**Dual-station pneumatic continuity tester for flexible printed circuits**

**Who and why**
- Flexible-circuit makers need to find opens and shorts in every circuit before packing.
- Two stations keep the line testing while one nest is changed.

**The work**
- First circuit: about 93 x 35 mm, 0.4 mm thick, with two 2 mm tooling holes.
- One end has 16 contacts, in two rows of eight at 1.27 mm pitch. The other end has a 16-pole board-to-board connector.
- Test every track end to end and show a result for each station.

**Targets, per station**
- Rated press force 245 N (theoretical, at 5 bar); speed 150 mm/s; 1 kg of added tooling.
- At least 130 mm clear above the nest when open.
- 300,000 strokes a year.
- Nest changed from the front in 10 minutes, without realignment.

**Size and mass**
- Within 700 mm wide, 600 mm deep and 800 mm high.
- At most 50 kg, for two people to lift.

**Connections**
- 230 V through an IEC C14 inlet, at most 60 W.
- Shop air up to 6 bar, 8 mm tube.
- RS-485 to the line computer.

**Safety and environment**
- Two-hand control to ISO 13851 type III C, and an emergency stop.
- No rising part may close on an open edge with more than 75 N.
- A raised press stays up when air is lost.
- Indoor electronics line; operators need earthing points for wrist straps.

**Volume and cost**
- 60 machines a year.
- Unit cost at most 5,000 euros; dedicated tooling at most 4,000 euros in all.
- Processes and suppliers are open.

---

**What one test has to do**

The operator plugs the circuit's connector into a socket and lays its contact end over 16 probes. Something must then press that end down squarely. Sixteen probes at 0.75 N need only 12 N. The rated 245 N is for later nests, but the frame has to carry it now, and 295 N if the regulator passes the full 6 bar.

The probes could ride in the press head. Their 16 wires would then flex through the whole stroke 300,000 times a year. I fix the probes in the nest base and let a sprung nest top carry the circuit down onto them. The probe wires stay still, and only the socket's lead flexes, by 3 mm.

**Stroke, bore and two pressures**

The opening of 130 mm, 3 mm of nest travel and 6 mm of pilot pin make 139 mm. A standard 125 mm stroke is too short, so I take 160 mm, which leaves 151 mm clear.

A force of 245 N at 0.5 MPa needs 490 mm², which is a 25 mm bore. A 20 mm bore gives 157 N.

With a 12 mm rod, 378 mm² lifts the head. At 5 bar that is 189 N, far above the pinch limit. A return valve fixed at 2 bar gives 76 N. Less 14 N for an estimated 1.4 kg head, 62 N can reach a finger. The same 76 N still lifts the head with 1 kg of tooling, 24 N together.

**Guiding a push that is off centre**

The barrel bolts flat to an upright plate, with its axis 39 mm in front. The pins work at 84 mm, where hands can reach the nest. Putting the cylinder above the pins would remove the offset, but the barrel would then need a 45 mm bracket.

The offset costs 295 N x 45 mm = 13.3 N·m. Two 12 mm guide rods alone, reaching 174 mm below their bushes, would bend 0.5 mm under it. The pilots have only 0.3 mm of play all round. Two 15 mm profile rails, 156 mm apart, take the moment instead. Each long carriage sees 6.6 N·m, or about 150 N at each end of its body, against a 6.37 kN rating. The 240 mm rail holds the stroke and a 59 mm carriage with 21 mm over.

The inner rail is set against a dowelled strip, and the outer one follows it. Two 8 mm guide rods also run with the head in bronze bushes; the rails do the guiding.

**A frame light enough to lift**

The back plate is 10 mm and the deck 8 mm, both milled 6061. In steel the two would add about 20 kg and break the 50 kg limit. The press load puts 295 N x 89 mm = 26 N·m into the deck at the plate's foot, about 8 MPa over half its width. Above the gussets the plate sees about 3 MPa. A 12 mm gusset stands behind each station, and two dowels set the plate on the deck.

The cylinder reaches 44 mm down into a bridge box instead of standing on it. This keeps the raised rods at 696 mm.

**The moving head**

A 9 mm slide plate joins the carriages. The head block stands in a groove of it, and two 3 mm dowels line up head plate, block and presser plate, so the pins need little trimming. A floating coupling keeps rod misalignment out of the rails. Two knobs in the bridge top meet pads on the head and level it when raised. Two light brackets hang from the slide plate and carry no load.

The guide pins are 420 stainless with hardened noses, because they enter bushes on every stroke.

**A nest that sets its own contact travel**

The pins' shoulders push the nest top down 3 mm, until its bushes land on hardened posts. Probe travel is therefore 1.75 mm of the available 2.65 mm, whatever the air pressure. The piston would reach its cover 1 mm later.

Six springs hold the top up with 31 N, well above the 8 N of plugging in a circuit. When closed they give about 52 N. With the probes' 12 N the head needs 64 N and has 245 N.

A 4 mm rubber pad backs the contacts. Squeezed 0.6 mm, it gives about 71 mm² x 2.5 MPa x 15 % = 27 N against 12 N. Nest top and probe block are phenolic laminate, which insulates and machines cleanly.

**Processes for 60 a year**

The tooling budget rules out die castings and mouldings. Its one dedicated tool is an extrusion die for the barrel, whose long hollows and switch grooves cannot sensibly be milled. It serves 120 barrels, or 23 m of profile a year. The bore is then machined, honed and hard anodised.

A bought cylinder would save work. I make this one so that it dowels straight to the plate, carries the guide bushes in its cover and brings air through its own body. That choice still has to be costed.

- **Console walls, cabinet sides and rear door:** 1.5 mm steel, laser cut and powder coated. All but the flat door are bent, and the console is welded.
- **Plates and blocks:** milled 6061, anodised. Flat covers and frames are laser cut.
- **Pins, posts, rods and button guards:** turned from bar or shafting.
- **Bought:** rails, bushes, seals, valves, regulators, screens, buttons, controller and safety relay.

**Air, wires and two hands**

Air passes a shut-off valve and filter-regulator at the rear, then a dump valve, a manifold and one 5/2 valve per station. With its coil off, the valve raises the head. A pilot-operated check valve at the rod end holds the head when air fails.

Only the safety relay can start a stroke. The operator holds the middle button and the station's own through stroke and test. Each of the three start buttons stands in an aluminium guard ring, 30 mm high, which the button itself clamps to the deck. A magnet on the piston works two reed switches; the lower one only starts the measurement.

Each nest's wires end in one keyed header. Its ribbon has 100 mm of slack, so it unplugs above the deck. Two earthed steel posts take wrist straps.

**Building and service**

The electrics are built on the open bottom cover. Deck, back plate and gussets form a frame that drops onto the console. Rails and slide plates follow, then bench-built cylinders, heads, bridges and nests. The cabinet closes last.

A nest comes off with four screws and returns to two dowels. The rear door lifts off keyholes, and three lidded hatches in the deck reach the terminals.

**Check against the brief**

- Press force 245 N: met, by piston area; seal friction is not deducted.
- Speed 150 mm/s: to be tested; throttles set it.
- Tooling 1 kg: met; 76 N lifts 24 N.
- Opening 130 mm: met, 151 mm from pilot tip to bush head.
- 300,000 strokes a year: to be tested, mainly seals and probes.
- Nest change in 10 minutes: to be tested.
- Size: met, 600 x 508 x 696 mm, with filter and raised rods.
- Mass 50 kg: to be tested; the estimate is 45 kg.
- Power 60 W: to be tested; about 2.0 A at 24 V is 48 W, or 56 W from the mains at 85 % efficiency.
- Mains, air and data connections: met, by a C14 inlet, a shut-off valve for 8 mm tube and an RS-485 socket.
- Opens and shorts on all 16 tracks, with a result per station: to be tested; each station has its own measuring board and screen.
- Two-hand control: to be tested. The button caps leave 230 mm between them and the standard asks for 260 mm. With that gap the outer buttons would run into the console's side flange. The standard also accepts 260 mm as the way round guards, so each button stands in a ring: 220 mm from bore to bore and 21 mm down to each cap make 262 mm. The rings also keep an elbow from doing the second hand's work: one as pointed as a 40 mm ball enters the 30 mm bore by only about 7 mm. It must still be measured whether the head stops before a hand can get from the middle button to the nearest guide pin, 120 mm away. At the 1.6 m/s of ISO 13855 that allows 75 ms from letting go to standstill, provided that the rings count as shrouds that spare the standard's extra 250 mm; if they don't, or if the head takes longer, the buttons must stand further from the pins.
- Emergency stop: missed so far; it cuts power to all valves, but trapped air can still lift the head, as told below.
- Rising force 75 N: met, 62 N; it holds up to 2.35 bar.
- Head stays up without air: to be tested for leakage.
- Wrist-strap points: met, two.
- Unit cost and tooling: not costed. Bent steel, bar and plate stock, and a single die serve them.

One hazard remains open. After a stop in mid-stroke, trapped air of up to 2 bar can lift the head gently until the check valve is vented by hand. That valve sits in the bridge box above the head, so before the machine is released its hand release must be brought out to the front of the box, and a test must show that the head sinks slowly when it is used. This is still **missed**. It has to be worked out how a vent at the front reaches the rod end past the reed switches' wires, the pilot tube and the stop knob, and what keeps a chance touch from lowering the head. The model does not yet include this hand release at the front.

design.py (build123d, millimetres) builds the pieces and their assembly, and ends with product, the parts list, where each made piece names the folder of its shop programs. Its other words: bodies: what moves as one, the first standing still; joins: how the copies of a body hold; joints: a tree, each at 0 in the pose drawn; holds_by: the pair that keeps a setting, or hand, or load; stops: copies that meet at the end of a range; followers: pushed along until they touch; springs: their two ends; cables: drawn only; order: each copy with the way it comes from, and how far; show: about six seconds of the product at work; yearly: how many are made in a year; spec: the ratings, loads, sizes and flows of such a product; drives: what moves each axis; tools: tool points with their payload. Part 1 of 4:

FILE: design.py
"""Dual-station pneumatic continuity tester for flexible printed circuits.

Each station has an air cylinder that drives a head down two rails. The head's pilots enter a sprung nest
and push it onto fixed probes under one end of the circuit, whose other end is plugged into a socket in the nest.
The back plate's face is y = 0; a station's sizes count from its centre line.
"""
import math

from build123d import *


UP, DOWN, FRONT, BACK, LEFT, RIGHT = (0, 0, 1), (0, 0, -1), (0, -1, 0), (0, 1, 0), (-1, 0, 0), (1, 0, 0)
SIDES = (-1, 1)
CUT = Mode.SUBTRACT

# Threads and their holes
G18 = 9.728  # G1/8 pipe thread, ISO 228
PITCH = {3: 0.5, 4: 0.7, 5: 0.8, 6: 1, 8: 1.25, G18: 0.907}
CORE = {3: 2.5, 4: 3.3, 5: 4.2, 6: 5, G18: 8.8}
CLEAR = {3: 3.4, 4: 4.5, 5: 5.5, 6: 6.6}
COUNTERBORE = {3: 6.5, 4: 8, 5: 9.5}
HEAD_SINK = {3: 3.5, 4: 4.5, 5: 5.5}
CLINCH_HOLE = {3: 4.2, 4: 5.4, 5: 6.4, 6: 8.7}
DOWEL, SMALL_DOWEL, DOWEL_SEAT = 6, 3, 6  # the seats are blind, so that no dowel can drop among the electrics
DOWEL_SLOT = (1, 0.02)  # the second seat of a pair takes up the error of their distance: so much longer and wider than its dowel
LOCK_WASHER_T = 0.6  # toothed, to bite through paint and anodising for earthing
LUG_T, LUG_REACH, LUG_TUBE = 0.8, 12, 3.2  # crimped ring terminals
EDGE = 0.8  # chamfer on the edges that show
EDGE_BREAK = 0.3  # on the other cut edges that a hand meets
LEAD_IN = 0.4  # chamfer on seats and spigots
BUTTON_HOLE, BUTTON_KEY = 22.3, (3.2, 24.1)  # IEC 60947-5-1; the key recess is so wide, and makes the hole so long
BUTTON_RELIEF = (36, 3)  # under the deck, since a button clamps 6 at most

# Console
WIDTH = 600
SHEET, BEND = 1.5, 1.5
FOOT_H = 10
CONSOLE_W, CONSOLE_TOP = 594, 152
LIP_Y, LIP_TOP, LEAN = -255, 46, 32
BROW_Y = LIP_Y + (CONSOLE_TOP - LIP_TOP) * math.tan(math.radians(LEAN))
REAR_Y = 177
BROW_FLANGE, FOOT_FLANGE, FLANGE = 13, 40, 22
FEET = [(s * 272, y) for y in (LIP_Y + 20, REAR_Y - 16) for s in SIDES]  # the rear pair bears more, and stands close under the wall
FACE = Plane((0, LIP_Y, LIP_TOP), x_dir=RIGHT, z_dir=(0, -math.cos(math.radians(LEAN)), math.sin(math.radians(LEAN))))
SCREEN_X, SCREEN_V, WINDOW = 100, 63, (170, 64)
SCREEN_SCREWS = [(a * 90, b * 39) for a in SIDES for b in SIDES]
BEZEL, BEZEL_T = (396, 98), 2
BUTTON_OUTER, BUTTON_INNER, BUTTON_UPPER, BUTTON_LOWER = 266, 219, 86, 41
RED_BUTTONS = [(s * BUTTON_OUTER, BUTTON_UPPER) for s in SIDES]
BLACK_BUTTONS = [(s * BUTTON_INNER, BUTTON_UPPER) for s in SIDES]
GREEN_BUTTONS = [(s * x, BUTTON_LOWER) for s in SIDES for x in (BUTTON_OUTER, BUTTON_INNER)]
BUTTON_TRAVEL, STOP_TRAVEL, SELECTOR_TURN = 2.5, 4, 90
INLET_AT, EARTH_AT, DATA_AT, AIR_AT = (-200, 95), (-150, 60), (60, 100), (262, 102)  # x and z on the rear wall
INLET_CUT, INLET_SCREW = (27.5, 47.5), 20  # IEC C14 with switch and fuse
SOCKET_THREAD, EARTH_NUT_H = 16, 3.2
VENT, VENT_PITCH = (50, 4), 10

# Bottom cover and the electrics on it
COVER_T, COVER_X, COVER_Y, COVER_NOTCH = 2, 293, (-232, 154), (41, 16)
FLANGE_X = 287
COVER_SIDE_SCREWS, COVER_END_X, COVER_END_IN = (-150, 60), 120, 8
COVER_SCREWS = [(s * FLANGE_X, y) for s in SIDES for y in COVER_SIDE_SCREWS] + [(s * COVER_END_X, y) for y in (COVER_Y[0] + COVER_END_IN, COVER_Y[1] - COVER_END_IN) for s in SIDES]
SUPPLY_AT, SUPPLY_SIZE = (-208, 72), (129, 97, 30)
SUPPLY_HOLES = [(a * 52.5, b * 38.5) for a in SIDES for b in SIDES]  # a screw may enter the supply by 2 at most
DIN_AT, DIN_L, DIN_H, DIN_SCREW = (78, 70), 370, 7.5, 178  # EN 60715 rail, 35 x 7.5
MODULES = {"Breaker": (-76, 36, 70), "Controller": (25, 130, 75), "Terminals": (174, 60, 42), "Safety relay": (227, 45, 105)}  # x, width, height
MODULE_DEPTH, MODULE_STEP, TERMINAL_PITCH, TERMINAL_ROW = 90, 30, 6, 35
BOARD, BOARD_T, STANDOFF, PLUG_H = (140, 100), 1.6, 8, 8
BOARD_HOLES = [(a * 65, b * 45) for a in SIDES for b in SIDES]
BOARD_PLUGS = {"nest": (0, 41), "power": (-61, -26), "link": (61, -26), "service": (61, -4)}

# Deck
DECK_T, DECK_Y = 8, (-192, 180)
DECK_TOP = CONSOLE_TOP + DECK_T
DECK_FRONT_SCREW, DECK_SMALL_SCREW, DECK_REAR_SCREW = -165, -120, (150, REAR_Y - 11)
START_BUTTONS = [(x, -162) for x in (-250, 0, 250)]
START_GUARD = (36, 30, 30, 1)  # diameter, bore, height, and the floor that the button clamps; the way from cap to cap is 262, and 260 is the least
STOP_AT, SELECTOR_AT = (-6, -94), (-260, -99)
LARGE_POST_AT, SMALL_POST_AT, LARGE_POST_D, SMALL_POST_D, POST_H = (-236, -87), (24, -89), 18, 15, 25
POST_NECK, POST_THREAD = (4, 7), 10  # heights of the groove; depth of the thread
SENSOR_AT, SENSOR_SIZE, SENSOR_SCREW, SENSOR_HOLE = (-203, -88), (17, 40, 16), 13, (-225, -72)
SPARE_HOLES = [(4, (-38, -39)), (2.5, (-293, -65))]
DECK_CABLE_HOLES, DECK_AIR_HOLE, DECK_EARTH_AT = [(s * 80, 140) for s in SIDES], (AIR_AT[0], 134), (EARTH_AT[0], 138)
HATCH, WIDE_HATCH, HATCH_X = (108, 92), (200, 92), 198  # inside the cabinet, over every terminal and the breaker
HATCHES = [((x, DIN_AT[1]), size) for x, size in ((-HATCH_X, HATCH), (HATCH_X, HATCH), (0, WIDE_HATCH))]
LID_LAP, LID_T = (12, 8), 3

# Back plate and cabinet
BACK_T, BACK_TOP, EDGE_STRIP = 10, 622, 20
BACK_H, BACK_W = BACK_TOP - DECK_TOP, WIDTH - 2 * EDGE_STRIP
BACK_MID = DECK_TOP + BACK_H / 2
STRIP_X, STRIP_SCREWS = (WIDTH - EDGE_STRIP) / 2, (-199, 0, 199)  # from the middle of the height
BACK_FOOT_SCREWS, BACK_DOWELS, BACK_DOWEL = [s * x for s in SIDES for x in (40, 180, 255)], [s * 220 for s in SIDES], 4
BACK_DOWEL_L, BACK_DOWEL_SEAT = 16, 11  # pressed home in the back plate's foot
BACK_THREAD, BACK_RUN_OUT = {3: 7.7, 4: 7}, 1.5  # from the rear, drilled so many pitches deeper: 0.8 stays before the drill's point
GUSSET_T, GUSSET_L, GUSSET_H, GUSSET_TOE, GUSSET_EYE = 12, 140, 290, 30, (56, 84, 56)  # the eye: y, z and diameter
GUSSET_BACK_SCREWS, GUSSET_FOOT_SCREWS = (215, 275, 395), (50, 125)
CABINET_REAR, CABINET_FLANGE = 178, 45
CABINET_SCREW_X, CABINET_SCREWS, CABINET_END_SCREWS = 268, (-160, 160), (50, 140)
DOOR_SCREWS, KEYHOLE = (-200, 0, 200), (9, 9)  # the top pair passes an eye so wide, so far below
HANDLE_Z, HANDLE_SPAN = 60, 96
TOP_T, TOP_INSET = 3, 2

# Stations: rails, strips, channel
STATION_X = 122
STROKE = 160  # from the raised pins to the closed nest
RAIL_X, RAIL_Z, RAIL_L, RAIL_W, RAIL_H = 78, 208, 240, 15, 10  # miniature profile rail 15
INNER_RAIL_HOLES, OUTER_RAIL_HOLES, RAIL_SINK = [10 + 55 * k for k in range(5)], (10, 44, 95, 115, 175, 230), 4.5
CARRIAGE_Z, CARRIAGE_H, CARRIAGE_GRID = 414, 16, 25
END_BLOCK, END_SCREW = (16, 12, 6), 4.5
SIDE_STRIP_W, SIDE_STRIP_H, SIDE_STRIP_T = 24, 129, 3
SIDE_STRIP_X = RAIL_X - (RAIL_W + SIDE_STRIP_W) / 2
OUTER_STRIP_X = SIDE_STRIP_X - 0.5  # clear of the outer rail, which is lined up by the inner one
SIDE_STRIP_LOW, SIDE_STRIP_HIGH, SIDE_STRIP_OFFSET = 7, 119, 6
STRIP_DOWELS, STRIP_DOWEL_L = (18, 110), 8
CHANNEL_W, CHANNEL_H, CHANNEL_D, CHANNEL_RIB, CHANNEL_FLOOR = 90, 184, 14, 5, 5
DUCT_W, DUCT_H, DUCT_D, DUCT_WALL = 58, 153, 12, 3
CHANNEL_SCREWS = [(s * x, z) for x, z in ((30, 159), (34.5, 12)) for s in SIDES]
LAMP, LAMP_Z, SOCKET, SOCKET_Z, CHANNEL_EYE, CHANNEL_EYE_Z = (17, 9), 122, (25, 11), 19, (24, 13), 163
CHANNEL_CABLE_HOLE = (-16, 240)  # counted outward

# Cylinder, bore 25
BORE, ROD_D, AXIS_Y = 25, 12, -39
SEAL_LEAD, SEAL_LEAD_ANGLE = 2, 15  # the cones that a seal is slid over
SEAL_LEAD_D = round(2 * SEAL_LEAD * math.tan(math.radians(SEAL_LEAD_ANGLE)), 1)
BARREL_W, BARREL_D, BARREL_Z, BARREL_TOP = 80, 60, 446, 639
BARREL_H = BARREL_TOP - BARREL_Z
BODY_W, WING_Y = 52, (-36, -8)
GROOVE_X, GROOVE_MOUTH, GROOVE_T = 7, (5, 2), (6.6, 2.6)
BARREL_SCREW_X, BARREL_SCREW_Z = 17, 542
BARREL_DOWELS, BARREL_DOWEL_SEAT = (480, 600), 10.5
BARREL_SMALL_HOLES = [(-14, 620), (0, 618)]
CAP_PORT, CAP_CROSS_Y, PASSAGE = (19, 632), -45, (17, 604)
CAP_T, ROD_COVER_T, SPIGOT_H, SPIGOT_D = 10, 22, 4, BORE - 0.1
ROD_COVER_Z = BARREL_Z - ROD_COVER_T
CAP_SCREWS = [(s * 20, y) for s in SIDES for y in (-36, -14)]
CAP_BOSS, CAP_COLLAR, CAP_BOSS_H = 11, 13, 1
ROD_COVER_SCREWS = [(s * 19, y) for s in SIDES for y in (-54, -24)]
COVER_RING, COVER_GROOVE = (27, 2), (2.6, 1.55)
ROD_PORT_Z, ROD_PORT_R = 440, 9.75
ROD_BUSH, SEAL_D, SEAL_DEPTH, SEAL_H = (14, 15), 20, 9.7, 5
SEAL_WASHER = (ROD_D + 0.3, SEAL_D - 0.1, 1.5)  # carries the seal's whole heel
CIRCLIP_GROOVE, CIRCLIP_Z = (21, 1.1), 1.8  # DIN 472, bore 20
BUMPER, BUMPER_SINK = (16, 2), 1  # the one in the cap takes the rod if the stop knobs are backed off
PISTON_Z = BARREL_Z + SPIGOT_H + STROKE + 1  # the nest closes before the piston lands
PISTON_H, PISTON_D, PISTON_BORE = 18, 24.7, 9
RING_GROOVE, BAND_GROOVE, MAGNET_GROOVE = (1.8, 3.3, 20.8), (6.9, 4.1, 22), (13, 3.1, 19)  # start, width, root diameter
ROD_Z, ROD_THREAD, ROD_THREAD_L, ROD_PITCH, ROD_STUD, ROD_RELIEF = 398, 10, 22, 1.25, 26, 2.5
ROD_FLATS = (10, 5)  # for a spanner: across, long; on a neck that passes the seal untouched
ROD_RING, ROD_GROOVE = (6.5, 1.5), (6, 2.1, 6.6)  # seals the piston on the rod; the groove's start, width and root diameter
GUIDE_X, GUIDE_Y, GUIDE_D, GUIDE_TOP, GUIDE_MARK = 32, -49, 8, 696, 21
GUIDE_BUSH, GUIDE_PLAY, GUIDE_THREAD = (12, 10), 0.05, 12
FLAT_L, GUIDE_FLATS = 6, (7, 3)  # for a spanner: across, and from the end
REED_L, REED_REACH = 28, 4  # it closes, at 2.5 mT, when the magnet is so near its middle
MAGNET_LOW_Z = PISTON_Z - STROKE + MAGNET_GROOVE[0] + MAGNET_GROOVE[1] / 2
LOWER_REED_Z = MAGNET_LOW_Z + 1 - REED_REACH - REED_L / 2  # it closes in the last 1 of the stroke

# Head
SLIDE_Z, SLIDE_W, SLIDE_H, SLIDE_T, SLIDE_NOTCH = 381, 188, 53, 9, (86, 22)
SLIDE_Y = -CARRIAGE_H - SLIDE_T
BLOCK_W, BLOCK_H, BLOCK_Y = 50, 19, -80
BLOCK_SCREW_X, BLOCK_SCREW_Z = 17, 6.5
BLOCK_KEY, BLOCK_PLAY = 1.5, 0.06  # the block stands so deep in a groove of the slide plate
COUPLING_FLANGE, COUPLING_NECK = (20, 6), (14, 12)
HEAD_Z, HEAD_T, HEAD_W, HEAD_Y = SLIDE_Z + BLOCK_H, 10, 82, -91
HEAD_TOP = HEAD_Z + HEAD_T
WING_W, HEAD_WING_Y, HEAD_REAR_Y = 162, (-84, -68), SLIDE_Y - 0.5
HEAD_SCREWS = [(s * 9, y) for s in SIDES for y in (-57, -70)]
HEAD_DOWELS, HEAD_DOWEL_L = [(0, -56), (0, -73)], 30  # through head plate, block and presser plate
PRESSER_PLATE_T, PRESSER_PLATE_Y = 7, (HEAD_Y, -50)
PRESSER_PLATE_Z = SLIDE_Z - PRESSER_PLATE_T
PIN_X, PIN_Y = 31, -84
PIN_SHANK, PIN_COLLAR, PIN_NECK, PILOT, PIN_SPIGOT = (10, 28), (12, 11), 7, (3.9, 6), 6
PIN_STUD, PIN_FLATS = 6, (8, 2)  # the flats: across, and from the head plate
PRESSER_BOSS, PRESSER_TIP = (15, 17), (5.6, 13)  # the tip's length, along the rows of probes
PRESSER_SCREW_X, PRESSER_THREAD = 4, 7
PAD_T, PAD_SQUEEZE = 4, 0.6  # 50 Shore A: about 30 N against the probes' 12, and 15 to 50 N if the heights are off by 0.3
BRACKET_TOP, BRACKET_SCREW_X, BRACKET_SCREW_Z = 395, 4, 388
OUTER_BRACKET, INNER_BRACKET, INNER_BRACKET_X = (16, 8, 23, 16, 349, 10), (16, 6, 22, 14, 346, 15), 52  # leg width and depth, foot width and depth, foot's z and height

# Bridge box
BRIDGE_IN, BRIDGE_OUT, BRIDGE_D = 104, 113, 100
BRIDGE_Z, BRIDGE_BOTTOM_T, BRIDGE_SIDE_H, BRIDGE_T = 396, 10, 54, 8
BRIDGE_SIDE_Z = BRIDGE_Z + BRIDGE_BOTTOM_T
BRIDGE_TOP_Z = BRIDGE_SIDE_Z + BRIDGE_SIDE_H
BRIDGE_TOP = BRIDGE_TOP_Z + BRIDGE_T
BRIDGE_SIDE_X = (BRIDGE_T / 2 - BRIDGE_IN, BRIDGE_OUT - BRIDGE_T / 2)  # counted outward
BRIDGE_SCREWS = [(x, y) for x in BRIDGE_SIDE_X for y in (-18, -82)]
BRIDGE_BACK_SCREW, BRIDGE_RETURN = 9, 23
FASCIA_T, FASCIA_SCREW_IN, FASCIA_SCREW_Z = 3, 18, 20
KNOB_X, KNOB_Y, KNOB = 72, -76, (25, 11)
KNOB_STUD = BRIDGE_TOP - HEAD_TOP - BUMPER[1]
BRIDGE_SPARE_HOLES = [(17, -91), (-51, -50)]  # counted outward
PILOT_PORT = (-6, -72)  # counted outward
BOX_AIR_HOLE, BOX_CABLE_HOLE = (88, 453), (-54, 453)

# Nest, from its own centre on the deck
NEST_Y, NEST, RISER, RISER_T, NEST_T = -115, 142, 136, 6, 12
PROBE_Y = PIN_Y - NEST_Y
FLOAT, FLOAT_Y, FLOAT_T, FLOAT_GAP, FLOAT_TRAVEL = (92, 118), -8, 12, 3.5, 3
FLOAT_Z = DECK_TOP + RISER_T + NEST_T
FLOAT_TOP = FLOAT_Z + FLOAT_T
NEST_SCREWS = [(s * 59, y) for s in SIDES for y in (-56, 55)]
NEST_DOWELS = [(s * 59, 32) for s in SIDES]
NEST_SLOT, NEST_SLOT_AT = (26, 6), (56, -33)
SHOULDER_SCREWS, SHOULDER = [(s * 38, y) for s in SIDES for y in (-42, 43)], (5, 10)
SPRINGS = [(s * x, y) for x, y in ((19, PROBE_Y + 14), (19, PROBE_Y - 14), (26, -50)) for s in SIDES]  # 31 N in all, centred 5 behind the float posts
SPRING_D, SPRING_WIRE, SPRING_COILS, SPRING_FREE, SPRING_SEAT, SPRING_POCKET = 6, 0.6, 7, 17.5, 4.75, 6.5
SPRING_FITTED = FLOAT_GAP + 2 * SPRING_SEAT
FLOAT_POSTS, FLOAT_POST_SINK = [(s * 35, -1) for s in SIDES], 3
FLOAT_POST_D, FLOAT_POST_HEAD, FLOAT_POST_L, FLOAT_POST_FIT = 8, (10, 2.5), 20, (0.03, 0.04)  # below the plate; tight in it, and play in the bush
FLOAT_BUSH = (12, 16)
NEST_GUIDE, NEST_GUIDE_AT, NEST_GUIDE_SCREW, NEST_GUIDE_TONGUE = (14, 22, 9), (54, -4), 5.5, (9, 3)
BUSH_BORE, BUSH_D, BUSH_L, BUSH_HEAD = 4.5, 8, 8, (11, 2.5)  # sizes of DIN 172; the pilot has 0.3 all round, since the float posts place the nest
STOP_D, STOP_STUD, STOP_RELIEF, STOP_SLOT = 7.5, 7.5, 1.5, (1.5, 1.4)  # a post under each bush
STOP_H = FLOAT_GAP + FLOAT_T - BUSH_L - FLOAT_TRAVEL
PART_T, PART_POCKET = 0.4, 1
LOCATING_PINS, FLOAT_EYE_Y = [(-14, -48), (12, -19)], 2
PART_END, PART_TAIL, PART_BODY = (PROBE_Y, 28, 16), (8, 20, 40), (-33, 36, 44)  # y, width, length
SCOOP, SCOOP_UNDER, SCOOP_DEPTH = (20, 16), 4, 4  # for a fingertip under each side of the circuit's body
TEST_SOCKET_Y, TEST_SOCKET, TEST_FLANGE, TEST_SCREW, TEST_POCKET = -37, (14, 6), (29, 10, 3), 11, 5
LEAD_SLOT = (20, 10)  # for the socket's lead
PROBE_PITCH, HEADER_PITCH = 1.27, 2.54
PROBES = [((row - 0.5) * PROBE_PITCH, (n - 3.5) * PROBE_PITCH) for row in range(2) for n in range(8)]  # for a two-row connector, 2 inside the pad's edge
PROBE_D, PLUNGER_HOLE, PROBE_RELIEF = 0.75, 0.7, (12, 7)
PLUNGER_D, PLUNGER_Z, PROBE_STROKE, PROBE_TRAVEL = 0.38, 13, 2.65, 1.75
PROBE_BLOCK, PROBE_BOSS, PROBE_SCREW = (44, 20, 5), (24, 16, 8), 17
NEST_WINDOW, NEST_WINDOW_Y = (88, 54), 17  # in riser and deck
HEADER, HEADER_Y, HEADER_SCREW, HEADER_EAR, HEADER_DROP = (51, 9, 9), 12, 29, 2.5, 20  # 34 poles
HEADER_HALF = 4.5  # pitches from its middle to the middle of the probes' pins, or of the socket's
PIN_SHOULDER_Z = FLOAT_TOP + BUSH_HEAD[1] - FLOAT_TRAVEL + STROKE
PRESSER_TIP_Z = FLOAT_TOP - PART_POCKET + PART_T - PAD_SQUEEZE - FLOAT_TRAVEL + STROKE

# Air parts
DISH_Z, DISH_D, DISH_PROUD, DISH_RECESS, DISH_FLOOR = 534, 62, 2, (54, 46), 4
DISH_FLANGE, DISH_BOSS = (78, 3), (20, 10)
DISH_SCREWS = [(35 * math.cos(math.radians(a)), 35 * math.sin(math.radians(a))) for a in (90, 210, 330)]
STEM_D, STEM_END, STEM_THREAD, STEM_RELIEF, STEM_BORE = 13, -42, 7, 2, 6
STEM_NUT, STEM_FLATS = 3, (11, 3)  # the flats: across, and from the dish
STEM_LONG_THREAD = STEM_THREAD + STEM_NUT + STEM_RELIEF
STEM_L = BACK_T - DISH_FLOOR - STEM_END - STEM_NUT - STEM_RELIEF  # between the shoulders
LEFT_REGULATOR, RIGHT_REGULATOR, REGULATOR_D, REGULATOR_L = (0, STEM_END, 495), (226, -50, 497), 38, 26
REGULATOR_FOOT, REGULATOR_FOOT_SCREWS = (26, (-10, 32), 6), [(x, 25) for x in (-11, 1)]
MANIFOLD, MANIFOLD_Z, MANIFOLD_SCREW, GALLERY, MANIFOLD_PORT_X = (76, 32, 28), 574, (26, 8), (18, 14), 14  # behind the back plate
VALVE_SPOTS, VALVE_HOLES = [(20, 360), (20, 260), (-172, 284)], [(s * 8, -9) for s in SIDES]  # left, right and dump valve
FILTER_AT, FILTER_SCREW = (170, 132), 14  # outside, on the console's rear wall


# ---------------------------------------------------------------- features

def at(point, way=UP, x=None):
    """A place whose z axis points that way."""
    return Location(Plane(point, x_dir=x or (BACK if way in (LEFT, RIGHT) else RIGHT), z_dir=way))


def mouths(way, points):
    """Places on a face that looks that way, for holes."""
    return Locations(*[at(p, way) for p in points])


def about(size, centre=0):
    return centre - size / 2, centre + size / 2


def block(xs, ys, zs, radius=0, along=Axis.Z, mode=Mode.ADD):
    """A box between limits, with its edges along one axis rounded."""
    with BuildPart(mode=Mode.PRIVATE) as box:
        with Locations((sum(xs) / 2, sum(ys) / 2, sum(zs) / 2)):
            Box(*(abs(b - a) for a, b in (xs, ys, zs)))
        if radius:
            fillet(box.edges().filter_by(along), radius)
    add(box.part, mode=mode)


def rod(d, z0, z1, mode=Mode.ADD):
    with Locations((0, 0, (z0 + z1) / 2)):
        Cylinder(d / 2, abs(z1 - z0), mode=mode)


def hexagon(across, z0, z1, mode=Mode.ADD):
    with BuildPart(mode=Mode.PRIVATE) as bar:
        with BuildSketch(Plane.XY.offset(z0)):
            RegularPolygon(across / 2, 6, major_radius=False)
        extrude(amount=z1 - z0)
    add(bar.part, mode=mode)


def turned(*profile, mode=Mode.ADD):
    """A body of revolution about z, from (diameter, z) corners."""
    with BuildPart(mode=Mode.PRIVATE) as body:
        with BuildSketch(Plane.XZ):
            with BuildLine():
                Polyline([(d / 2, z) for d, z in profile], close=True)
            make_face()
        revolve(axis=Axis.Z)
    add(body.part, mode=mode)


def folded(plane, skin, start, end):
    """Bent sheet whose outer skin runs through the corners, turning left; from start to end along the plane's normal."""
    lefts = [Vector(a[1] - b[1], b[0] - a[0]).normalized() for a, b in zip(skin, skin[1:])]
    inner = [Vector(p) + (a + b) * (SHEET / (1 + a.dot(b))) for p, a, b in zip(skin, lefts[:1] + lefts, lefts + lefts[-1:])]
    with BuildPart(mode=Mode.PRIVATE) as sheet:
        with BuildSketch(plane.offset(start)) as section:
            Polygon(*skin, *inner[::-1], align=None)
            for corners, radius in ((inner, BEND), (skin, BEND + SHEET)):
                fillet([section.vertices().sort_by_distance(corner)[0] for corner in corners[1:-1]], radius)
        extrude(amount=end - start, dir=plane.z_dir)
    add(sheet.part)


def drilled(d, depth):
    rod(d, -depth, 0, CUT)


def pointed(d, depth):
    """A passage that ends in the drill's point."""
    turned((0, 0), (d, 0), (d, -depth), (0, -depth - 0.3 * d), mode=CUT)


def reamed(d, depth):
    """An H7 seat with its lead-in."""
    turned((0, 0), (d + 2 * LEAD_IN, 0), (d, -LEAD_IN), (d, -depth), (0, -depth), mode=CUT)


def slotted(d, depth, rotation=0):
    """A dowel's seat that holds it only from the sides, with its lead-in; it lies along x unless it is turned."""
    length, width = (d + room for room in DOWEL_SLOT)
    with BuildPart(mode=Mode.PRIVATE) as slot:
        with BuildSketch():
            SlotOverall(length, width, rotation=rotation)
        extrude(amount=-depth)
        with BuildSketch():
            SlotOverall(length + 2 * LEAD_IN, width + 2 * LEAD_IN, rotation=rotation)
        extrude(amount=-LEAD_IN, taper=45)
    add(slot.part, mode=CUT)


def keyed(depth):
    """The recess that keeps a 22 mm control from turning."""
    block(about(BUTTON_KEY[0]), (0, BUTTON_KEY[1] - BUTTON_HOLE / 2), (-depth, 0), 1.5, mode=CUT)  # its end is round


def flats(across_flats, z0, z1):
    """For a spanner."""
    for s in SIDES:
        block(about(2 * across_flats), (s * across_flats / 2, s * across_flats), (z0, z1), mode=CUT)


def eased(d, depth):
    """A way for wires or a tube, with both edges broken."""
    turned((0, 0), (d + 2 * EDGE, 0), (d, -EDGE), (d, EDGE - depth), (d + 2 * EDGE, -depth), (0, -depth), mode=CUT)


def threaded(m, depth):
    """A thread right through, or into a passage."""
    drilled(m, depth)


def tapped(m, depth, pitches=2):
    """A blind thread, drilled so many pitches deeper."""
    threaded(m, depth)
    drilled(CORE[m], depth + pitches * PITCH[m])


def counterbored(m, depth, sink=None):
    drilled(CLEAR[m], depth)
    drilled(COUNTERBORE[m], sink or HEAD_SINK[m])


def countersunk(m, depth):
    turned((0, 0), (2.24 * m, 0), (CLEAR[m], CLEAR[m] / 2 - 1.12 * m), (CLEAR[m], -depth), (0, -depth), mode=CUT)


def across(points):
    """Spots of one station, repeated for both."""
    return [(s * STATION_X + p[0], *p[1:]) for s in SIDES for p in points]


def mirrored(points):
    """Spots whose x counts outward from the station's centre, for both stations."""
    return [(s * (STATION_X + p[0]), *p[1:]) for s in SIDES for p in points]


def in_nests(points):
    return across([(x, NEST_Y + y) for x, y in points])


RAILS = mirrored([(-RAIL_X,), (RAIL_X,)])
CARRIAGE_HOLES = [(s * RAIL_X + a * CARRIAGE_GRID / 2, CARRIAGE_Z + b * CARRIAGE_GRID / 2) for s in SIDES for a in SIDES for b in SIDES]
END_SCREWS = [(x + s * END_SCREW, RAIL_Z - END_BLOCK[2] / 2) for x, in RAILS for s in SIDES]
STRIP_REAR_SCREWS = mirrored([(-SIDE_STRIP_X, RAIL_Z + SIDE_STRIP_HIGH), (OUTER_STRIP_X, RAIL_Z + SIDE_STRIP_LOW), (OUTER_STRIP_X, RAIL_Z + SIDE_STRIP_HIGH)])
STRIP_PINS = mirrored([(-SIDE_STRIP_X, RAIL_Z + z) for z in STRIP_DOWELS])
INNER_RAIL_SCREWS, OUTER_RAIL_SCREWS = [mirrored([(s * RAIL_X, RAIL_Z + z) for z in holes]) for s, holes in zip(SIDES, (INNER_RAIL_HOLES, OUTER_RAIL_HOLES))]
STRIP_FRONT_SCREWS = mirrored([(SIDE_STRIP_OFFSET - SIDE_STRIP_X, RAIL_Z + SIDE_STRIP_LOW)])
BRIDGE_BACK_SCREWS = mirrored([(x, BRIDGE_SIDE_Z + BRIDGE_SIDE_H / 2 + s * BRIDGE_BACK_SCREW) for x in BRIDGE_SIDE_X for s in SIDES])
CABINET_BACK_SCREWS = [(s * CABINET_SCREW_X, BACK_MID + z) for s in SIDES for z in CABINET_SCREWS]
VALVE_SCREWS = [(x + a, z + b) for x, z in VALVE_SPOTS for a, b in VALVE_HOLES]
DECK_SCREWS = [(s * FLANGE_X, DECK_FRONT_SCREW) for s in SIDES] + [(s * DECK_REAR_SCREW[0], DECK_REAR_SCREW[1]) for s in SIDES]
DECK_SMALL_SCREWS = [(s * FLANGE_X, DECK_SMALL_SCREW) for s in SIDES]
CABINET_DECK_SCREWS = [(s * FLANGE_X, y) for s in SIDES for y in CABINET_END_SCREWS]
FRAME_SCREWS = [(x, BACK_T / 2) for x in BACK_FOOT_SCREWS] + across([(0, y) for y in GUSSET_FOOT_SCREWS])
DECK_WINDOWS = [*HATCHES, *[(place, NEST_WINDOW) for place in in_nests([(0, NEST_WINDOW_Y)])]]
FRAME_DOWELS = [(x, BACK_T / 2) for x in BACK_DOWELS]
DECK_WAYS = [(5.5, [SENSOR_HOLE]), (12, [DECK_AIR_HOLE]), (24, DECK_CABLE_HOLES)]
BACK_WAYS = [(9, across([BOX_AIR_HOLE, BOX_CABLE_HOLE])), (18, mirrored([CHANNEL_CABLE_HOLE]))]
LID_SCREWS = [(x + s * (size[0] + LID_LAP[0]) / 2, y) for (x, y), size in HATCHES for s in SIDES]
DECK_CONTROLS = [*START_BUTTONS, STOP_AT, SELECTOR_AT]
FILTER_SCREWS = [(FILTER_AT[0] + s * FILTER_SCREW, FILTER_AT[1]) for s in SIDES]
SENSOR_SCREWS = [(SENSOR_AT[0], SENSOR_AT[1] + s * SENSOR_SCREW) for s in SIDES]
BEZEL_SCREWS = [(s * SCREEN_X + x, v) for s in SIDES for x, v in SCREEN_SCREWS]
STANDOFFS = across([(x, PIN_Y + y) for x, y in BOARD_HOLES])
FOOT_SCREWS = [(RIGHT_REGULATOR[0] + x, RIGHT_REGULATOR[1] - REGULATOR_L / 2 + y) for x, y in REGULATOR_FOOT_SCREWS]
FASCIA_W = BRIDGE_IN + BRIDGE_OUT
FASCIA_SCREWS = [(a * (FASCIA_W / 2 - FASCIA_SCREW_IN), b * FASCIA_SCREW_Z) for a in SIDES for b in SIDES]
BUSHES = [(s * PIN_X, PROBE_Y) for s in SIDES]
HEADER_SCREWS = [(s * HEADER_SCREW, HEADER_Y) for s in SIDES]
TEST_SCREWS = [(s * TEST_SCREW, TEST_SOCKET_Y) for s in SIDES]
NEST_GUIDE_SCREWS = [(a * NEST_GUIDE_AT[0], NEST_GUIDE_AT[1] + b * NEST_GUIDE_SCREW) for a in SIDES for b in SIDES]


# ---------------------------------------------------------------- console and cabinet

def make_console_front():
    with BuildPart() as front:
        folded(Plane.YZ, [(BROW_Y + BROW_FLANGE, CONSOLE_TOP), (BROW_Y, CONSOLE_TOP), (LIP_Y, LIP_TOP), (LIP_Y, FOOT_H), (LIP_Y + FOOT_FLANGE, FOOT_H)], *about(CONSOLE_W))
        with BuildSketch(FACE):
            with Locations(*[(s * SCREEN_X, SCREEN_V) for s in SIDES]):
                RectangleRounded(WINDOW[0] + 1, WINDOW[1] + 1, 2)
            with Locations(*[(x, SCREEN_V + v) for x, v in BEZEL_SCREWS]):
                Circle(CLEAR[4] / 2)
            with Locations(*RED_BUTTONS, *BLACK_BUTTONS, *GREEN_BUTTONS):
                Circle(BUTTON_HOLE / 2)
        extrude(amount=-SHEET, mode=CUT)
        for m, spots in ((6, FEET[:2]), (4, COVER_SCREWS[4:6])):
            with mouths(DOWN, [(x, y, FOOT_H) for x, y in spots]):
                drilled(CLINCH_HOLE[m], SHEET)
    return front.part


def make_console_side(side):
    """The web stands between front and rear and is welded to both; x = 0 is its outer face."""
    low, high, inner = FOOT_H + SHEET + BEND, CONSOLE_TOP - SHEET - BEND, REAR_Y - SHEET
    knee = LIP_TOP - SHEET * math.tan(math.radians(LEAN / 2))
    with BuildPart() as wall:
        with BuildSketch(Plane.YZ) as web:
            Polygon((LIP_Y + SHEET, low), (inner, low), (inner, high), (LIP_Y + SHEET + (high - knee) * math.tan(math.radians(LEAN)), high), (LIP_Y + SHEET, knee), align=None)
            fillet(web.vertices().group_by(Axis.X)[0].sort_by(Axis.Y)[-1], BEND)
        extrude(amount=SHEET)
        section = Plane(origin=(0, 0, 0), x_dir=RIGHT, z_dir=FRONT)
        folded(section, [(FLANGE, CONSOLE_TOP), (0, CONSOLE_TOP), (0, high - FLANGE)], -(REAR_Y - FLANGE - 1), -(BROW_Y + BROW_FLANGE + 1))
        folded(section, [(0, low + FLANGE), (0, FOOT_H), (FLANGE, FOOT_H)], -(REAR_Y - FOOT_FLANGE - 1), -(LIP_Y + FOOT_FLANGE + 1))
        x = CONSOLE_W / 2 - FLANGE_X
        with mouths(UP, [(x, y, CONSOLE_TOP) for y in (DECK_FRONT_SCREW, *CABINET_END_SCREWS)]):
            drilled(CLINCH_HOLE[4], SHEET)
        with mouths(UP, [(x, DECK_SMALL_SCREW, CONSOLE_TOP)]):
            drilled(CLINCH_HOLE[3], SHEET)
        with mouths(DOWN, [(x, y, FOOT_H) for y in COVER_SIDE_SCREWS]):
            drilled(CLINCH_HOLE[4], SHEET)
        if side > 0:
            mirror(about=Plane.YZ, mode=Mode.REPLACE)
    return wall.part


def make_left_console_side():
    return make_console_side(-1)


def make_right_console_side():
    return make_console_side(1)


def make_console_rear():
    with BuildPart() as rear:
        folded(Plane.YZ, [(-FOOT_FLANGE, FOOT_H), (0, FOOT_H), (0, CONSOLE_TOP), (-FLANGE, CONSOLE_TOP)], *about(CONSOLE_W))
        with BuildSketch(Plane.XZ):
            with Locations(INLET_AT):
                RectangleRounded(*INLET_CUT, 1.5)
                with GridLocations(2 * INLET_SCREW, 1, 2, 1):
                    Circle(CLEAR[3] / 2)
            with Locations(EARTH_AT):
                Circle(2)
            with Locations(*FILTER_SCREWS):
                Circle(CLINCH_HOLE[4] / 2)
            with Locations(DATA_AT, AIR_AT):
                Circle(SOCKET_THREAD / 2 + 0.15)
            with Locations((-50, (FOOT_H + CONSOLE_TOP) / 2)):
                with GridLocations(VENT[0] + VENT_PITCH, VENT_PITCH, 2, 7):
                    SlotOverall(*VENT)
        extrude(amount=SHEET, mode=CUT)
        for m, spots in ((6, FEET[2:]), (4, COVER_SCREWS[6:])):
            with mouths(DOWN, [(x, y - REAR_Y, FOOT_H) for x, y in spots]):
                drilled(CLINCH_HOLE[m], SHEET)
        with mouths(UP, [(x, y - REAR_Y, CONSOLE_TOP) for x, y in DECK_SCREWS[2:]]):
            drilled(CLINCH_HOLE[4], SHEET)
    return rear.part


def make_bottom_cover():
    with BuildPart() as cover:
        with BuildSketch() as plan:
            with Locations((0, sum(COVER_Y) / 2)):
                length = COVER_Y[1] - COVER_Y[0]
                Rectangle(2 * COVER_X, length - 2 * COVER_NOTCH[1])
                Rectangle(2 * (COVER_X - COVER_NOTCH[0]), length)
            fillet(plan.vertices(), 4)
            for d, spots in ((CLEAR[4], COVER_SCREWS), (CLINCH_HOLE[3], STANDOFFS), (CLEAR[3], [(SUPPLY_AT[0] + x, SUPPLY_AT[1] + y) for x, y in SUPPLY_HOLES]),
                             (CLINCH_HOLE[4], [(DIN_AT[0] + s * DIN_SCREW, DIN_AT[1]) for s in SIDES])):
                with Locations(*spots):
                    Circle(d / 2, mode=CUT)
            with Locations((0, COVER_SIDE_SCREWS[0] - 20)):
                with GridLocations(VENT[0] + VENT_PITCH, VENT_PITCH, 4, 3):
                    SlotOverall(*VENT, mode=CUT)
        extrude(amount=COVER_T)
    return cover.part


def make_screen_bezel():
    with BuildPart() as bezel:
        with BuildSketch():
            RectangleRounded(*BEZEL, 5)
            with GridLocations(2 * SCREEN_X, 1, 2, 1):
                RectangleRounded(*WINDOW, 3, mode=CUT)
        extrude(amount=BEZEL_T)
        chamfer(bezel.edges().group_by(Axis.Z)[-1], EDGE_BREAK)
        with mouths(UP, [(x, v, BEZEL_T) for x, v in BEZEL_SCREWS]):
            drilled(CLEAR[4], BEZEL_T)
    return bezel.part


def make_deck():
    with BuildPart() as deck:
        block(about(WIDTH), DECK_Y, (0, DECK_T), 3)
        chamfer(deck.edges().group_by(Axis.Z)[-1], EDGE)
        for (x, y), (width, depth) in DECK_WINDOWS:
            block(about(width, x), about(depth, y), (0, DECK_T), 6, mode=CUT)
        under, *_, top = deck.faces().sort_by(Axis.Z)
        chamfer([*under.edges(), *[edge for rim in top.inner_wires() for edge in rim.edges()]], EDGE_BREAK)
        for d, spots in ((BUTTON_HOLE, DECK_CONTROLS), (CLEAR[5], [*FRAME_SCREWS, LARGE_POST_AT, SMALL_POST_AT]), (CLEAR[4], CABINET_DECK_SCREWS),
                         (CLEAR[3], SENSOR_SCREWS), *[(d, [place]) for d, place in SPARE_HOLES]):
            with mouths(UP, [(x, y, DECK_T) for x, y in spots]):
                drilled(d, DECK_T)
        for hole, size, spots in ((threaded, 5, in_nests(NEST_SCREWS)), (threaded, 4, [*LID_SCREWS, DECK_EARTH_AT]), (countersunk, 4, DECK_SCREWS), (countersunk, 3, DECK_SMALL_SCREWS), *[(eased, *ways) for ways in DECK_WAYS]):
            with mouths(UP, [(x, y, DECK_T) for x, y in spots]):
                hole(size, DECK_T)
        for seat, d, spots in ((reamed, DOWEL, in_nests(NEST_DOWELS)), (reamed, BACK_DOWEL, FRAME_DOWELS[:1]), (slotted, BACK_DOWEL, FRAME_DOWELS[1:])):
            with mouths(UP, [(x, y, DECK_T) for x, y in spots]):
                seat(d, DOWEL_SEAT)
        with mouths(UP, [(x, y, DECK_T) for x, y in (STOP_AT, SELECTOR_AT)]):
            keyed(DECK_T)
        with mouths(DOWN, [(x, y, 0) for x, y in DECK_CONTROLS]):
            drilled(*BUTTON_RELIEF)
    return deck.part


def make_back_plate():
    def face(way, spots):
        return mouths(way, [(x, BACK_T if way == BACK else 0, z - DECK_TOP) for x, z in spots])

    with BuildPart() as plate:
        block(about(BACK_W), (0, BACK_T), (0, BACK_H))
        chamfer(plate.edges().filter_by(Axis.Y, reverse=True), EDGE_BREAK)
        for m, spots in ((3, INNER_RAIL_SCREWS + OUTER_RAIL_SCREWS), (4, STRIP_FRONT_SCREWS + across([(x, DECK_TOP + z) for x, z in CHANNEL_SCREWS])),
                         (5, across([(s * BARREL_SCREW_X, BARREL_SCREW_Z) for s in SIDES]))):
            with face(FRONT, spots):
                threaded(m, BACK_T)
        with face(FRONT, across([(0, z) for z in BARREL_DOWELS])):
            reamed(DOWEL, DOWEL_SEAT)
        with face(FRONT, STRIP_PINS):
            reamed(SMALL_DOWEL, STRIP_DOWEL_L - SIDE_STRIP_T)
        with face(FRONT, across([(0, DECK_TOP + SOCKET_Z)])):
            drilled(20, BACK_T / 2)  # room for the service socket's wires
        for d, spots in ((CLEAR[3], END_SCREWS), (CLEAR[4], BRIDGE_BACK_SCREWS), (14, across([PASSAGE])), (DISH_D + 0.2, [(0, DISH_Z)])):
            with face(FRONT, spots):
                drilled(d, BACK_T)
        for d, spots in BACK_WAYS:
            with face(FRONT, spots):
                eased(d, BACK_T)
        with face(FRONT, across([(0, z) for z in GUSSET_BACK_SCREWS])):
            counterbored(5, BACK_T)
        with face(FRONT, [(s * MANIFOLD_SCREW[0], MANIFOLD_Z + MANIFOLD_SCREW[1]) for s in SIDES]):
            counterbored(4, BACK_T)
        with face(BACK, STRIP_REAR_SCREWS):
            counterbored(3, BACK_T, SIDE_STRIP_T)
        with face(BACK, VALVE_SCREWS + [(x, DISH_Z + z) for x, z in DISH_SCREWS]):
            tapped(3, BACK_THREAD[3], BACK_RUN_OUT)
        with face(BACK, CABINET_BACK_SCREWS):
            tapped(4, BACK_THREAD[4], BACK_RUN_OUT)
        with mouths(DOWN, [(x, BACK_T / 2, 0) for x in BACK_FOOT_SCREWS]):
            tapped(5, 14)
        with mouths(DOWN, [(x, y, 0) for x, y in FRAME_DOWELS]):
            reamed(BACK_DOWEL, BACK_DOWEL_SEAT)
    return plate.part


def make_edge_strip():
    with BuildPart() as strip:
        block(about(EDGE_STRIP), (0, BACK_T), about(BACK_H))
        with mouths(FRONT, [(0, 0, z) for z in STRIP_SCREWS]):
            drilled(CLEAR[5], BACK_T)
    return strip.part


def make_gusset():
    with BuildPart() as gusset:
        with BuildSketch(Plane.YZ) as outline:
            Polygon((0, 0), (GUSSET_L, 0), (GUSSET_L, GUSSET_TOE), (GUSSET_TOE, GUSSET_H), (0, GUSSET_H), align=None)
            fillet(outline.vertices(), 2)
            with Locations(GUSSET_EYE[:2]):
                Circle(GUSSET_EYE[2] / 2, mode=CUT)
        extrude(amount=GUSSET_T / 2, both=True)
        with mouths(FRONT, [(0, 0, z - DECK_TOP) for z in GUSSET_BACK_SCREWS]):
            tapped(5, 14)
        with mouths(DOWN, [(0, y - BACK_T, 0) for y in GUSSET_FOOT_SCREWS]):
            tapped(5, 14)
    return gusset.part


def make_cabinet_side():
    """Drawn as the left one, from the middle of its height; turned over, it is the right one."""
    corner, half, x = SHEET + BEND + 1, BACK_H / 2, WIDTH / 2 - FLANGE_X
    with BuildPart() as side:
        folded(Plane.XY, [(FLANGE, CABINET_REAR), (0, CABINET_REAR), (0, BACK_T), (CABINET_FLANGE, BACK_T)], corner - half, half - corner)
        folded(Plane.XZ, [(FLANGE, half), (0, half), (0, -half), (FLANGE, -half)], corner - CABINET_REAR, -BACK_T - corner)
        with mouths(FRONT, [(WIDTH / 2 - STRIP_X, BACK_T, z) for z in STRIP_SCREWS]):
            drilled(CLINCH_HOLE[5], SHEET)
        with mouths(FRONT, [(WIDTH / 2 - CABINET_SCREW_X, BACK_T, z) for z in CABINET_SCREWS]):
            drilled(CLEAR[4], SHEET)
        for way, spots in ((BACK, [(x, CABINET_REAR, z) for z in DOOR_SCREWS]), (UP, [(x, y, half) for y in CABINET_END_SCREWS]), (DOWN, [(x, y, -half) for y in CABINET_END_SCREWS])):
            with mouths(way, spots):
                drilled(CLINCH_HOLE[4], SHEET)
    return side.part


def make_top_cover():
    with BuildPart() as cover:
        block(about(WIDTH - 2 * TOP_INSET), (TOP_INSET, CABINET_REAR - 0.5), (0, TOP_T), 2)
        chamfer(cover.edges().group_by(Axis.Z)[-1], EDGE_BREAK)
        with mouths(UP, [(x, y, TOP_T) for x, y in CABINET_DECK_SCREWS]):
            drilled(CLEAR[4], TOP_T)
    return cover.part


def make_rear_door():
    """It hangs by keyholes on its two top screws until it is lifted off."""
    eye, drop = KEYHOLE
    with BuildPart() as door:
        with BuildSketch():
            RectangleRounded(WIDTH - 2 * TOP_INSET, BACK_H - 2 * TOP_INSET, 3)
            with Locations(*[(s * FLANGE_X, z) for s in SIDES for z in DOOR_SCREWS[:2]], *[(s * HANDLE_SPAN / 2, HANDLE_Z) for s in SIDES]):
                Circle(CLEAR[4] / 2, mode=CUT)
            with Locations(*[(s * FLANGE_X, DOOR_SCREWS[2] - drop) for s in SIDES]):
                Circle(eye / 2, mode=CUT)
                with Locations((0, drop / 2)):
                    SlotCenterToCenter(drop, CLEAR[4], 90, mode=CUT)
            with GridLocations(1, 300, 1, 2):
                with GridLocations(VENT[0] + VENT_PITCH, VENT_PITCH, 5, 4):
                    SlotOverall(*VENT, mode=CUT)
        extrude(amount=SHEET)
    return door.part


def make_lid(hatch):
    """Keeps fingers from the mains while the rear door is off."""
    with BuildPart() as lid:
        with BuildSketch():
            RectangleRounded(hatch[0] + 2 * LID_LAP[0], hatch[1] + 2 * LID_LAP[1], 5)
            with GridLocations(hatch[0] + LID_LAP[0], 1, 2, 1):
                Circle(CLEAR[4] / 2, mode=CUT)
        extrude(amount=LID_T)
    return lid.part


def make_service_lid():
    return make_lid(HATCH)


def make_wide_lid():
    return make_lid(WIDE_HATCH)


def make_strap_post(d):
    """An earthing point for the operator's wrist strap, whose clip sits in the groove."""
    low, high = POST_NECK
    with BuildPart() as post:
        turned((0, 0), (d - 0.6, 0), (d, 0.3), (d, low), (d - 3, low), (d - 3, high), (d, high), (d, POST_H - 1.5), (d - 3, POST_H), (0, POST_H))
        with mouths(DOWN, [(0, 0, 0)]):
            tapped(5, POST_THREAD)
    return post.part


def make_large_strap_post():
    return make_strap_post(LARGE_POST_D)


def make_small_strap_post():
    return make_strap_post(SMALL_POST_D)


def make_start_guard():
    """Stands round a start button, so that neither one hand nor an elbow can do the work of two hands."""
    d, bore, height, floor = START_GUARD
    with BuildPart() as guard:
        turned((BUTTON_HOLE, 0), (d, 0), (d, height - EDGE), (d - 2 * EDGE, height), (bore + 2 * EDGE, height), (bore, height - EDGE), (bore, floor), (BUTTON_HOLE, floor))
    return guard.part


def make_measuring_board():
    with BuildPart() as board:
        with BuildSketch():
            Rectangle(*BOARD)
            with Locations(*BOARD_HOLES):
                Circle(1.6, mode=CUT)
        extrude(amount=BOARD_T)
    return board.part


# ---------------------------------------------------------------- on the back plate

def make_end_block():
    width, depth, height = END_BLOCK
    with BuildPart() as end:
        block(about(width), (-depth, 0), (-height, 0))
        with mouths(BACK, [(s * END_SCREW, 0, -height / 2) for s in SIDES]):
            tapped(3, 7.5)
    return end.part

def make_side_strip(datum):
    """The inner one is dowelled, and its milled edge is the shoulder that the inner rail is set against."""
    with BuildPart() as strip:
        block(about(SIDE_STRIP_W), (-SIDE_STRIP_T, 0), (0, SIDE_STRIP_H), 1, Axis.Y)
        with mouths(BACK, [(0, 0, z) for z in ([SIDE_STRIP_HIGH] if datum else [SIDE_STRIP_HIGH, SIDE_STRIP_LOW])]):
            threaded(3, SIDE_STRIP_T)
        if datum:
            with mouths(BACK, [(SIDE_STRIP_OFFSET, 0, SIDE_STRIP_LOW)]):
                drilled(CLEAR[4], SIDE_STRIP_T)
            with mouths(BACK, [(0, 0, STRIP_DOWELS[0])]):
                reamed(SMALL_DOWEL, SIDE_STRIP_T)
            with mouths(BACK, [(0, 0, STRIP_DOWELS[1])]):
                slotted(SMALL_DOWEL, SIDE_STRIP_T, rotation=90)
    return strip.part


def make_inner_strip():
    return make_side_strip(True)


def make_outer_strip():
    return make_side_strip(False)


def make_centre_channel():
    """A ribbed plate with a raised duct for the leads of the lamp and the service socket."""
    with BuildPart() as channel:
        block(about(CHANNEL_W), (-CHANNEL_D, 0), (0, CHANNEL_H))
        block(about(CHANNEL_W - 2 * CHANNEL_RIB), (-CHANNEL_D, -CHANNEL_FLOOR), (0, CHANNEL_H), mode=CUT)
        block(about(DUCT_W), (-DUCT_D, 0), (0, DUCT_H))
        block(about(DUCT_W - 4 * DUCT_WALL), (DUCT_WALL - DUCT_D, 0), (2 * DUCT_WALL, DUCT_H - 4 * DUCT_WALL), 6, Axis.Y, CUT)
        for (width, height), z, radius in ((LAMP, LAMP_Z, 2.5), (SOCKET, SOCKET_Z, 2.5), (CHANNEL_EYE, CHANNEL_EYE_Z, 4)):
            block(about(width), (-CHANNEL_D, 0), about(height, z), radius, Axis.Y, CUT)
        with mouths(BACK, [(x, 0, z) for x, z in CHANNEL_SCREWS]):
            drilled(CLEAR[4], CHANNEL_FLOOR)
    return channel.part


# ---------------------------------------------------------------- cylinder

def barrel_section(bore=BORE):
    """The extruded profile: a grooved body with two hollow wings, before which the guide rods run."""
    with BuildSketch() as section:
        with Locations((0, -BARREL_D / 2)):
            Rectangle(BODY_W, BARREL_D)
        with Locations((0, sum(WING_Y) / 2)):
            Rectangle(BARREL_W, WING_Y[1] - WING_Y[0])
        fillet(section.vertices(), 2)
        with Locations(*[(s * GROOVE_X, -BARREL_D) for s in SIDES]):
            Rectangle(*GROOVE_MOUTH, align=(Align.CENTER, Align.MIN), mode=CUT)
            with Locations((0, GROOVE_MOUTH[1])):
                Rectangle(*GROOVE_T, align=(Align.CENTER, Align.MIN), mode=CUT)
        with Locations(*[(s * (BARREL_W + BODY_W - 4) / 4, sum(WING_Y) / 2) for s in SIDES]):
            RectangleRounded(10, 20, 3, mode=CUT)
        with Locations((0, -17)):
            RectangleRounded(20, 8, 3, mode=CUT)
        with Locations((0, AXIS_Y)):
            Circle(bore / 2, mode=CUT)
    return section.sketch


def make_barrel():
    def face(way, spots):
        return mouths(way, [(x, 0 if way == BACK else -BARREL_D, z - BARREL_Z) for x, z in spots])

    with BuildPart() as barrel:
        extrude(barrel_section(), amount=BARREL_H)
        with mouths(UP, [(0, AXIS_Y, BARREL_H)]):
            reamed(BORE, BARREL_H / 2)
        with mouths(DOWN, [(0, AXIS_Y, 0)]):  # the piston comes in here, so its seal never passes the cross hole
            turned((0, 0), (BORE + SEAL_LEAD_D, 0), (BORE, -SEAL_LEAD), (0, -SEAL_LEAD), mode=CUT)
        with mouths(UP, [(x, y, BARREL_H) for x, y in CAP_SCREWS]):
            tapped(4, 12)
        with mouths(DOWN, [(x, y, 0) for x, y in ROD_COVER_SCREWS]):
            tapped(4, 12)
        with face(FRONT, [(s * BARREL_SCREW_X, BARREL_SCREW_Z) for s in SIDES]):
            counterbored(5, BARREL_D)
        with face(FRONT, BARREL_SMALL_HOLES):
            tapped(3, 5)
        with face(BACK, [(0, BARREL_DOWELS[0])]):
            reamed(DOWEL, BARREL_DOWEL_SEAT)
        with face(BACK, [(0, BARREL_DOWELS[1])]):
            slotted(DOWEL, BARREL_DOWEL_SEAT, rotation=90)
        # A passage beside the bore brings air from the cabinet to the front.
        for way in (FRONT, BACK):
            with face(way, [PASSAGE]):
                threaded(5, 7)
                drilled(CORE[5], BARREL_D / 2)
        # The cap-end port meets the bore by a cross hole, which a set screw plugs.
        with face(FRONT, [CAP_PORT]):
            threaded(5, 7)
            drilled(CORE[5], BARREL_D + CAP_CROSS_Y + 2.5)
        with mouths(RIGHT, [(BODY_W / 2, CAP_CROSS_Y, CAP_PORT[1] - BARREL_Z)]):
            threaded(4, 5)
            drilled(CORE[4], BODY_W / 2 - 6)
    return barrel.part


def spigot_and_groove():
    """Centres a cover in the bore and takes its O-ring; z points into the barrel."""
    turned((0, 0), (SPIGOT_D, 0), (SPIGOT_D, SPIGOT_H - LEAD_IN), (SPIGOT_D - 2 * LEAD_IN, SPIGOT_H), (0, SPIGOT_H))
    inner, outer = COVER_RING[0], COVER_RING[0] + 2 * COVER_GROOVE[0]
    turned((inner, 0), (outer, 0), (outer, -COVER_GROOVE[1]), (inner, -COVER_GROOVE[1]), mode=CUT)


def make_cylinder_cap():
    with BuildPart() as cap:
        block(about(BARREL_W), (-BARREL_D, 0), (0, CAP_T), 2)
        with mouths(DOWN, [(0, AXIS_Y, 0)]):
            spigot_and_groove()
            rod(BUMPER[0] + 0.2, -BUMPER_SINK, SPIGOT_H, CUT)
        with Locations((0, AXIS_Y, CAP_T)):
            rod(CAP_BOSS, 0, CAP_BOSS_H)
        with mouths(UP, [(x, y, CAP_T) for x, y in CAP_SCREWS]):
            counterbored(4, CAP_T)
        with mouths(DOWN, [(s * GUIDE_X, GUIDE_Y, 0) for s in SIDES]):
            rod(CAP_COLLAR, -CAP_T, -CAP_T - CAP_BOSS_H)
            reamed(GUIDE_D + 1, CAP_T + CAP_BOSS_H)
    return cap.part


def make_rod_cover():
    top = ROD_COVER_T + SPIGOT_H
    with BuildPart() as cover:
        block(about(BARREL_W), (-BARREL_D, 0), (0, ROD_COVER_T), 2)
        with mouths(UP, [(0, AXIS_Y, ROD_COVER_T)]):
            spigot_and_groove()
        with mouths(UP, [(0, AXIS_Y, top)]):
            reamed(ROD_BUSH[0], top)
        with mouths(DOWN, [(0, AXIS_Y, 0)]):
            reamed(SEAL_D, SEAL_DEPTH)
            rod(CIRCLIP_GROOVE[0], -CIRCLIP_Z, -CIRCLIP_Z - CIRCLIP_GROOVE[1], CUT)
        for way, z in ((UP, ROD_COVER_T), (DOWN, 0)):
            with mouths(way, [(s * GUIDE_X, GUIDE_Y, z) for s in SIDES]):
                reamed(GUIDE_BUSH[0], ROD_COVER_T / 2)
        with mouths(DOWN, [(x, y, 0) for x, y in ROD_COVER_SCREWS]):
            counterbored(4, ROD_COVER_T)
        with mouths(RIGHT, [(BARREL_W / 2, AXIS_Y, ROD_PORT_Z - ROD_COVER_Z)]):
            threaded(5, 7)
            pointed(CORE[5], BARREL_W / 2 - ROD_PORT_R)
        with mouths(UP, [(ROD_PORT_R, AXIS_Y, top)]):
            drilled(2.5, top - (ROD_PORT_Z - ROD_COVER_Z))
    return cover.part


def make_piston():
    with BuildPart() as piston:
        turned((PISTON_BORE, LEAD_IN), (PISTON_BORE + 2 * LEAD_IN, 0), (PISTON_D - 1, 0), (PISTON_D, 0.5), (PISTON_D, PISTON_H - 0.5), (PISTON_D - 1, PISTON_H), (PISTON_BORE, PISTON_H))
        for start, width, root in (MAGNET_GROOVE, BAND_GROOVE, RING_GROOVE):
            turned((root, start), (BORE, start), (BORE, start + width), (root, start + width), mode=CUT)
    return piston.part


def make_piston_rod():
    seat = PISTON_Z - ROD_Z
    nut, top = seat + PISTON_H - 3, seat + ROD_STUD
    neck, cone = ROD_D - SEAL_LEAD_D, ROD_THREAD_L + ROD_FLATS[1]
    with BuildPart() as shaft:
        turned((0, 0), (8.2, 0), (ROD_THREAD, 0.9), (ROD_THREAD, ROD_THREAD_L - ROD_RELIEF), (8.2, ROD_THREAD_L - ROD_RELIEF), (8.2, ROD_THREAD_L), (neck, ROD_THREAD_L), (neck, cone), (ROD_D, cone + SEAL_LEAD),
               (ROD_D, seat), (PISTON_BORE - 0.04, seat), (PISTON_BORE - 0.04, nut - 0.48), (8, nut), (6.2, nut), (6.2, nut + ROD_RELIEF), (8, nut + ROD_RELIEF), (8, top - 0.9), (6.2, top), (0, top))
        start, width, root = ROD_GROOVE
        turned((root, seat + start), (ROD_D, seat + start), (ROD_D, seat + start + width), (root, seat + start + width), mode=CUT)
        flats(ROD_FLATS[0], ROD_THREAD_L, cone)
    return shaft.part


def make_seal_washer():
    return make_sleeve(*SEAL_WASHER)


def make_guide_rod(stock=0.0):
    """stock: left on it for grinding."""
    length = GUIDE_TOP - HEAD_TOP
    mark, d, root = length - GUIDE_MARK, GUIDE_D - GUIDE_PLAY + 2 * stock, GUIDE_D - 0.8
    with BuildPart() as guide:
        turned((0, 0), (d - 1, 0), (d, 0.5), (d, mark - 1), (root, mark - 1), (root, mark), (d, mark), (d, length - 0.5), (d - 1, length), (0, length))
        with mouths(DOWN, [(0, 0, 0)]):
            tapped(4, GUIDE_THREAD)
        flats(GUIDE_FLATS[0], GUIDE_FLATS[1], GUIDE_FLATS[1] + FLAT_L)
    return guide.part
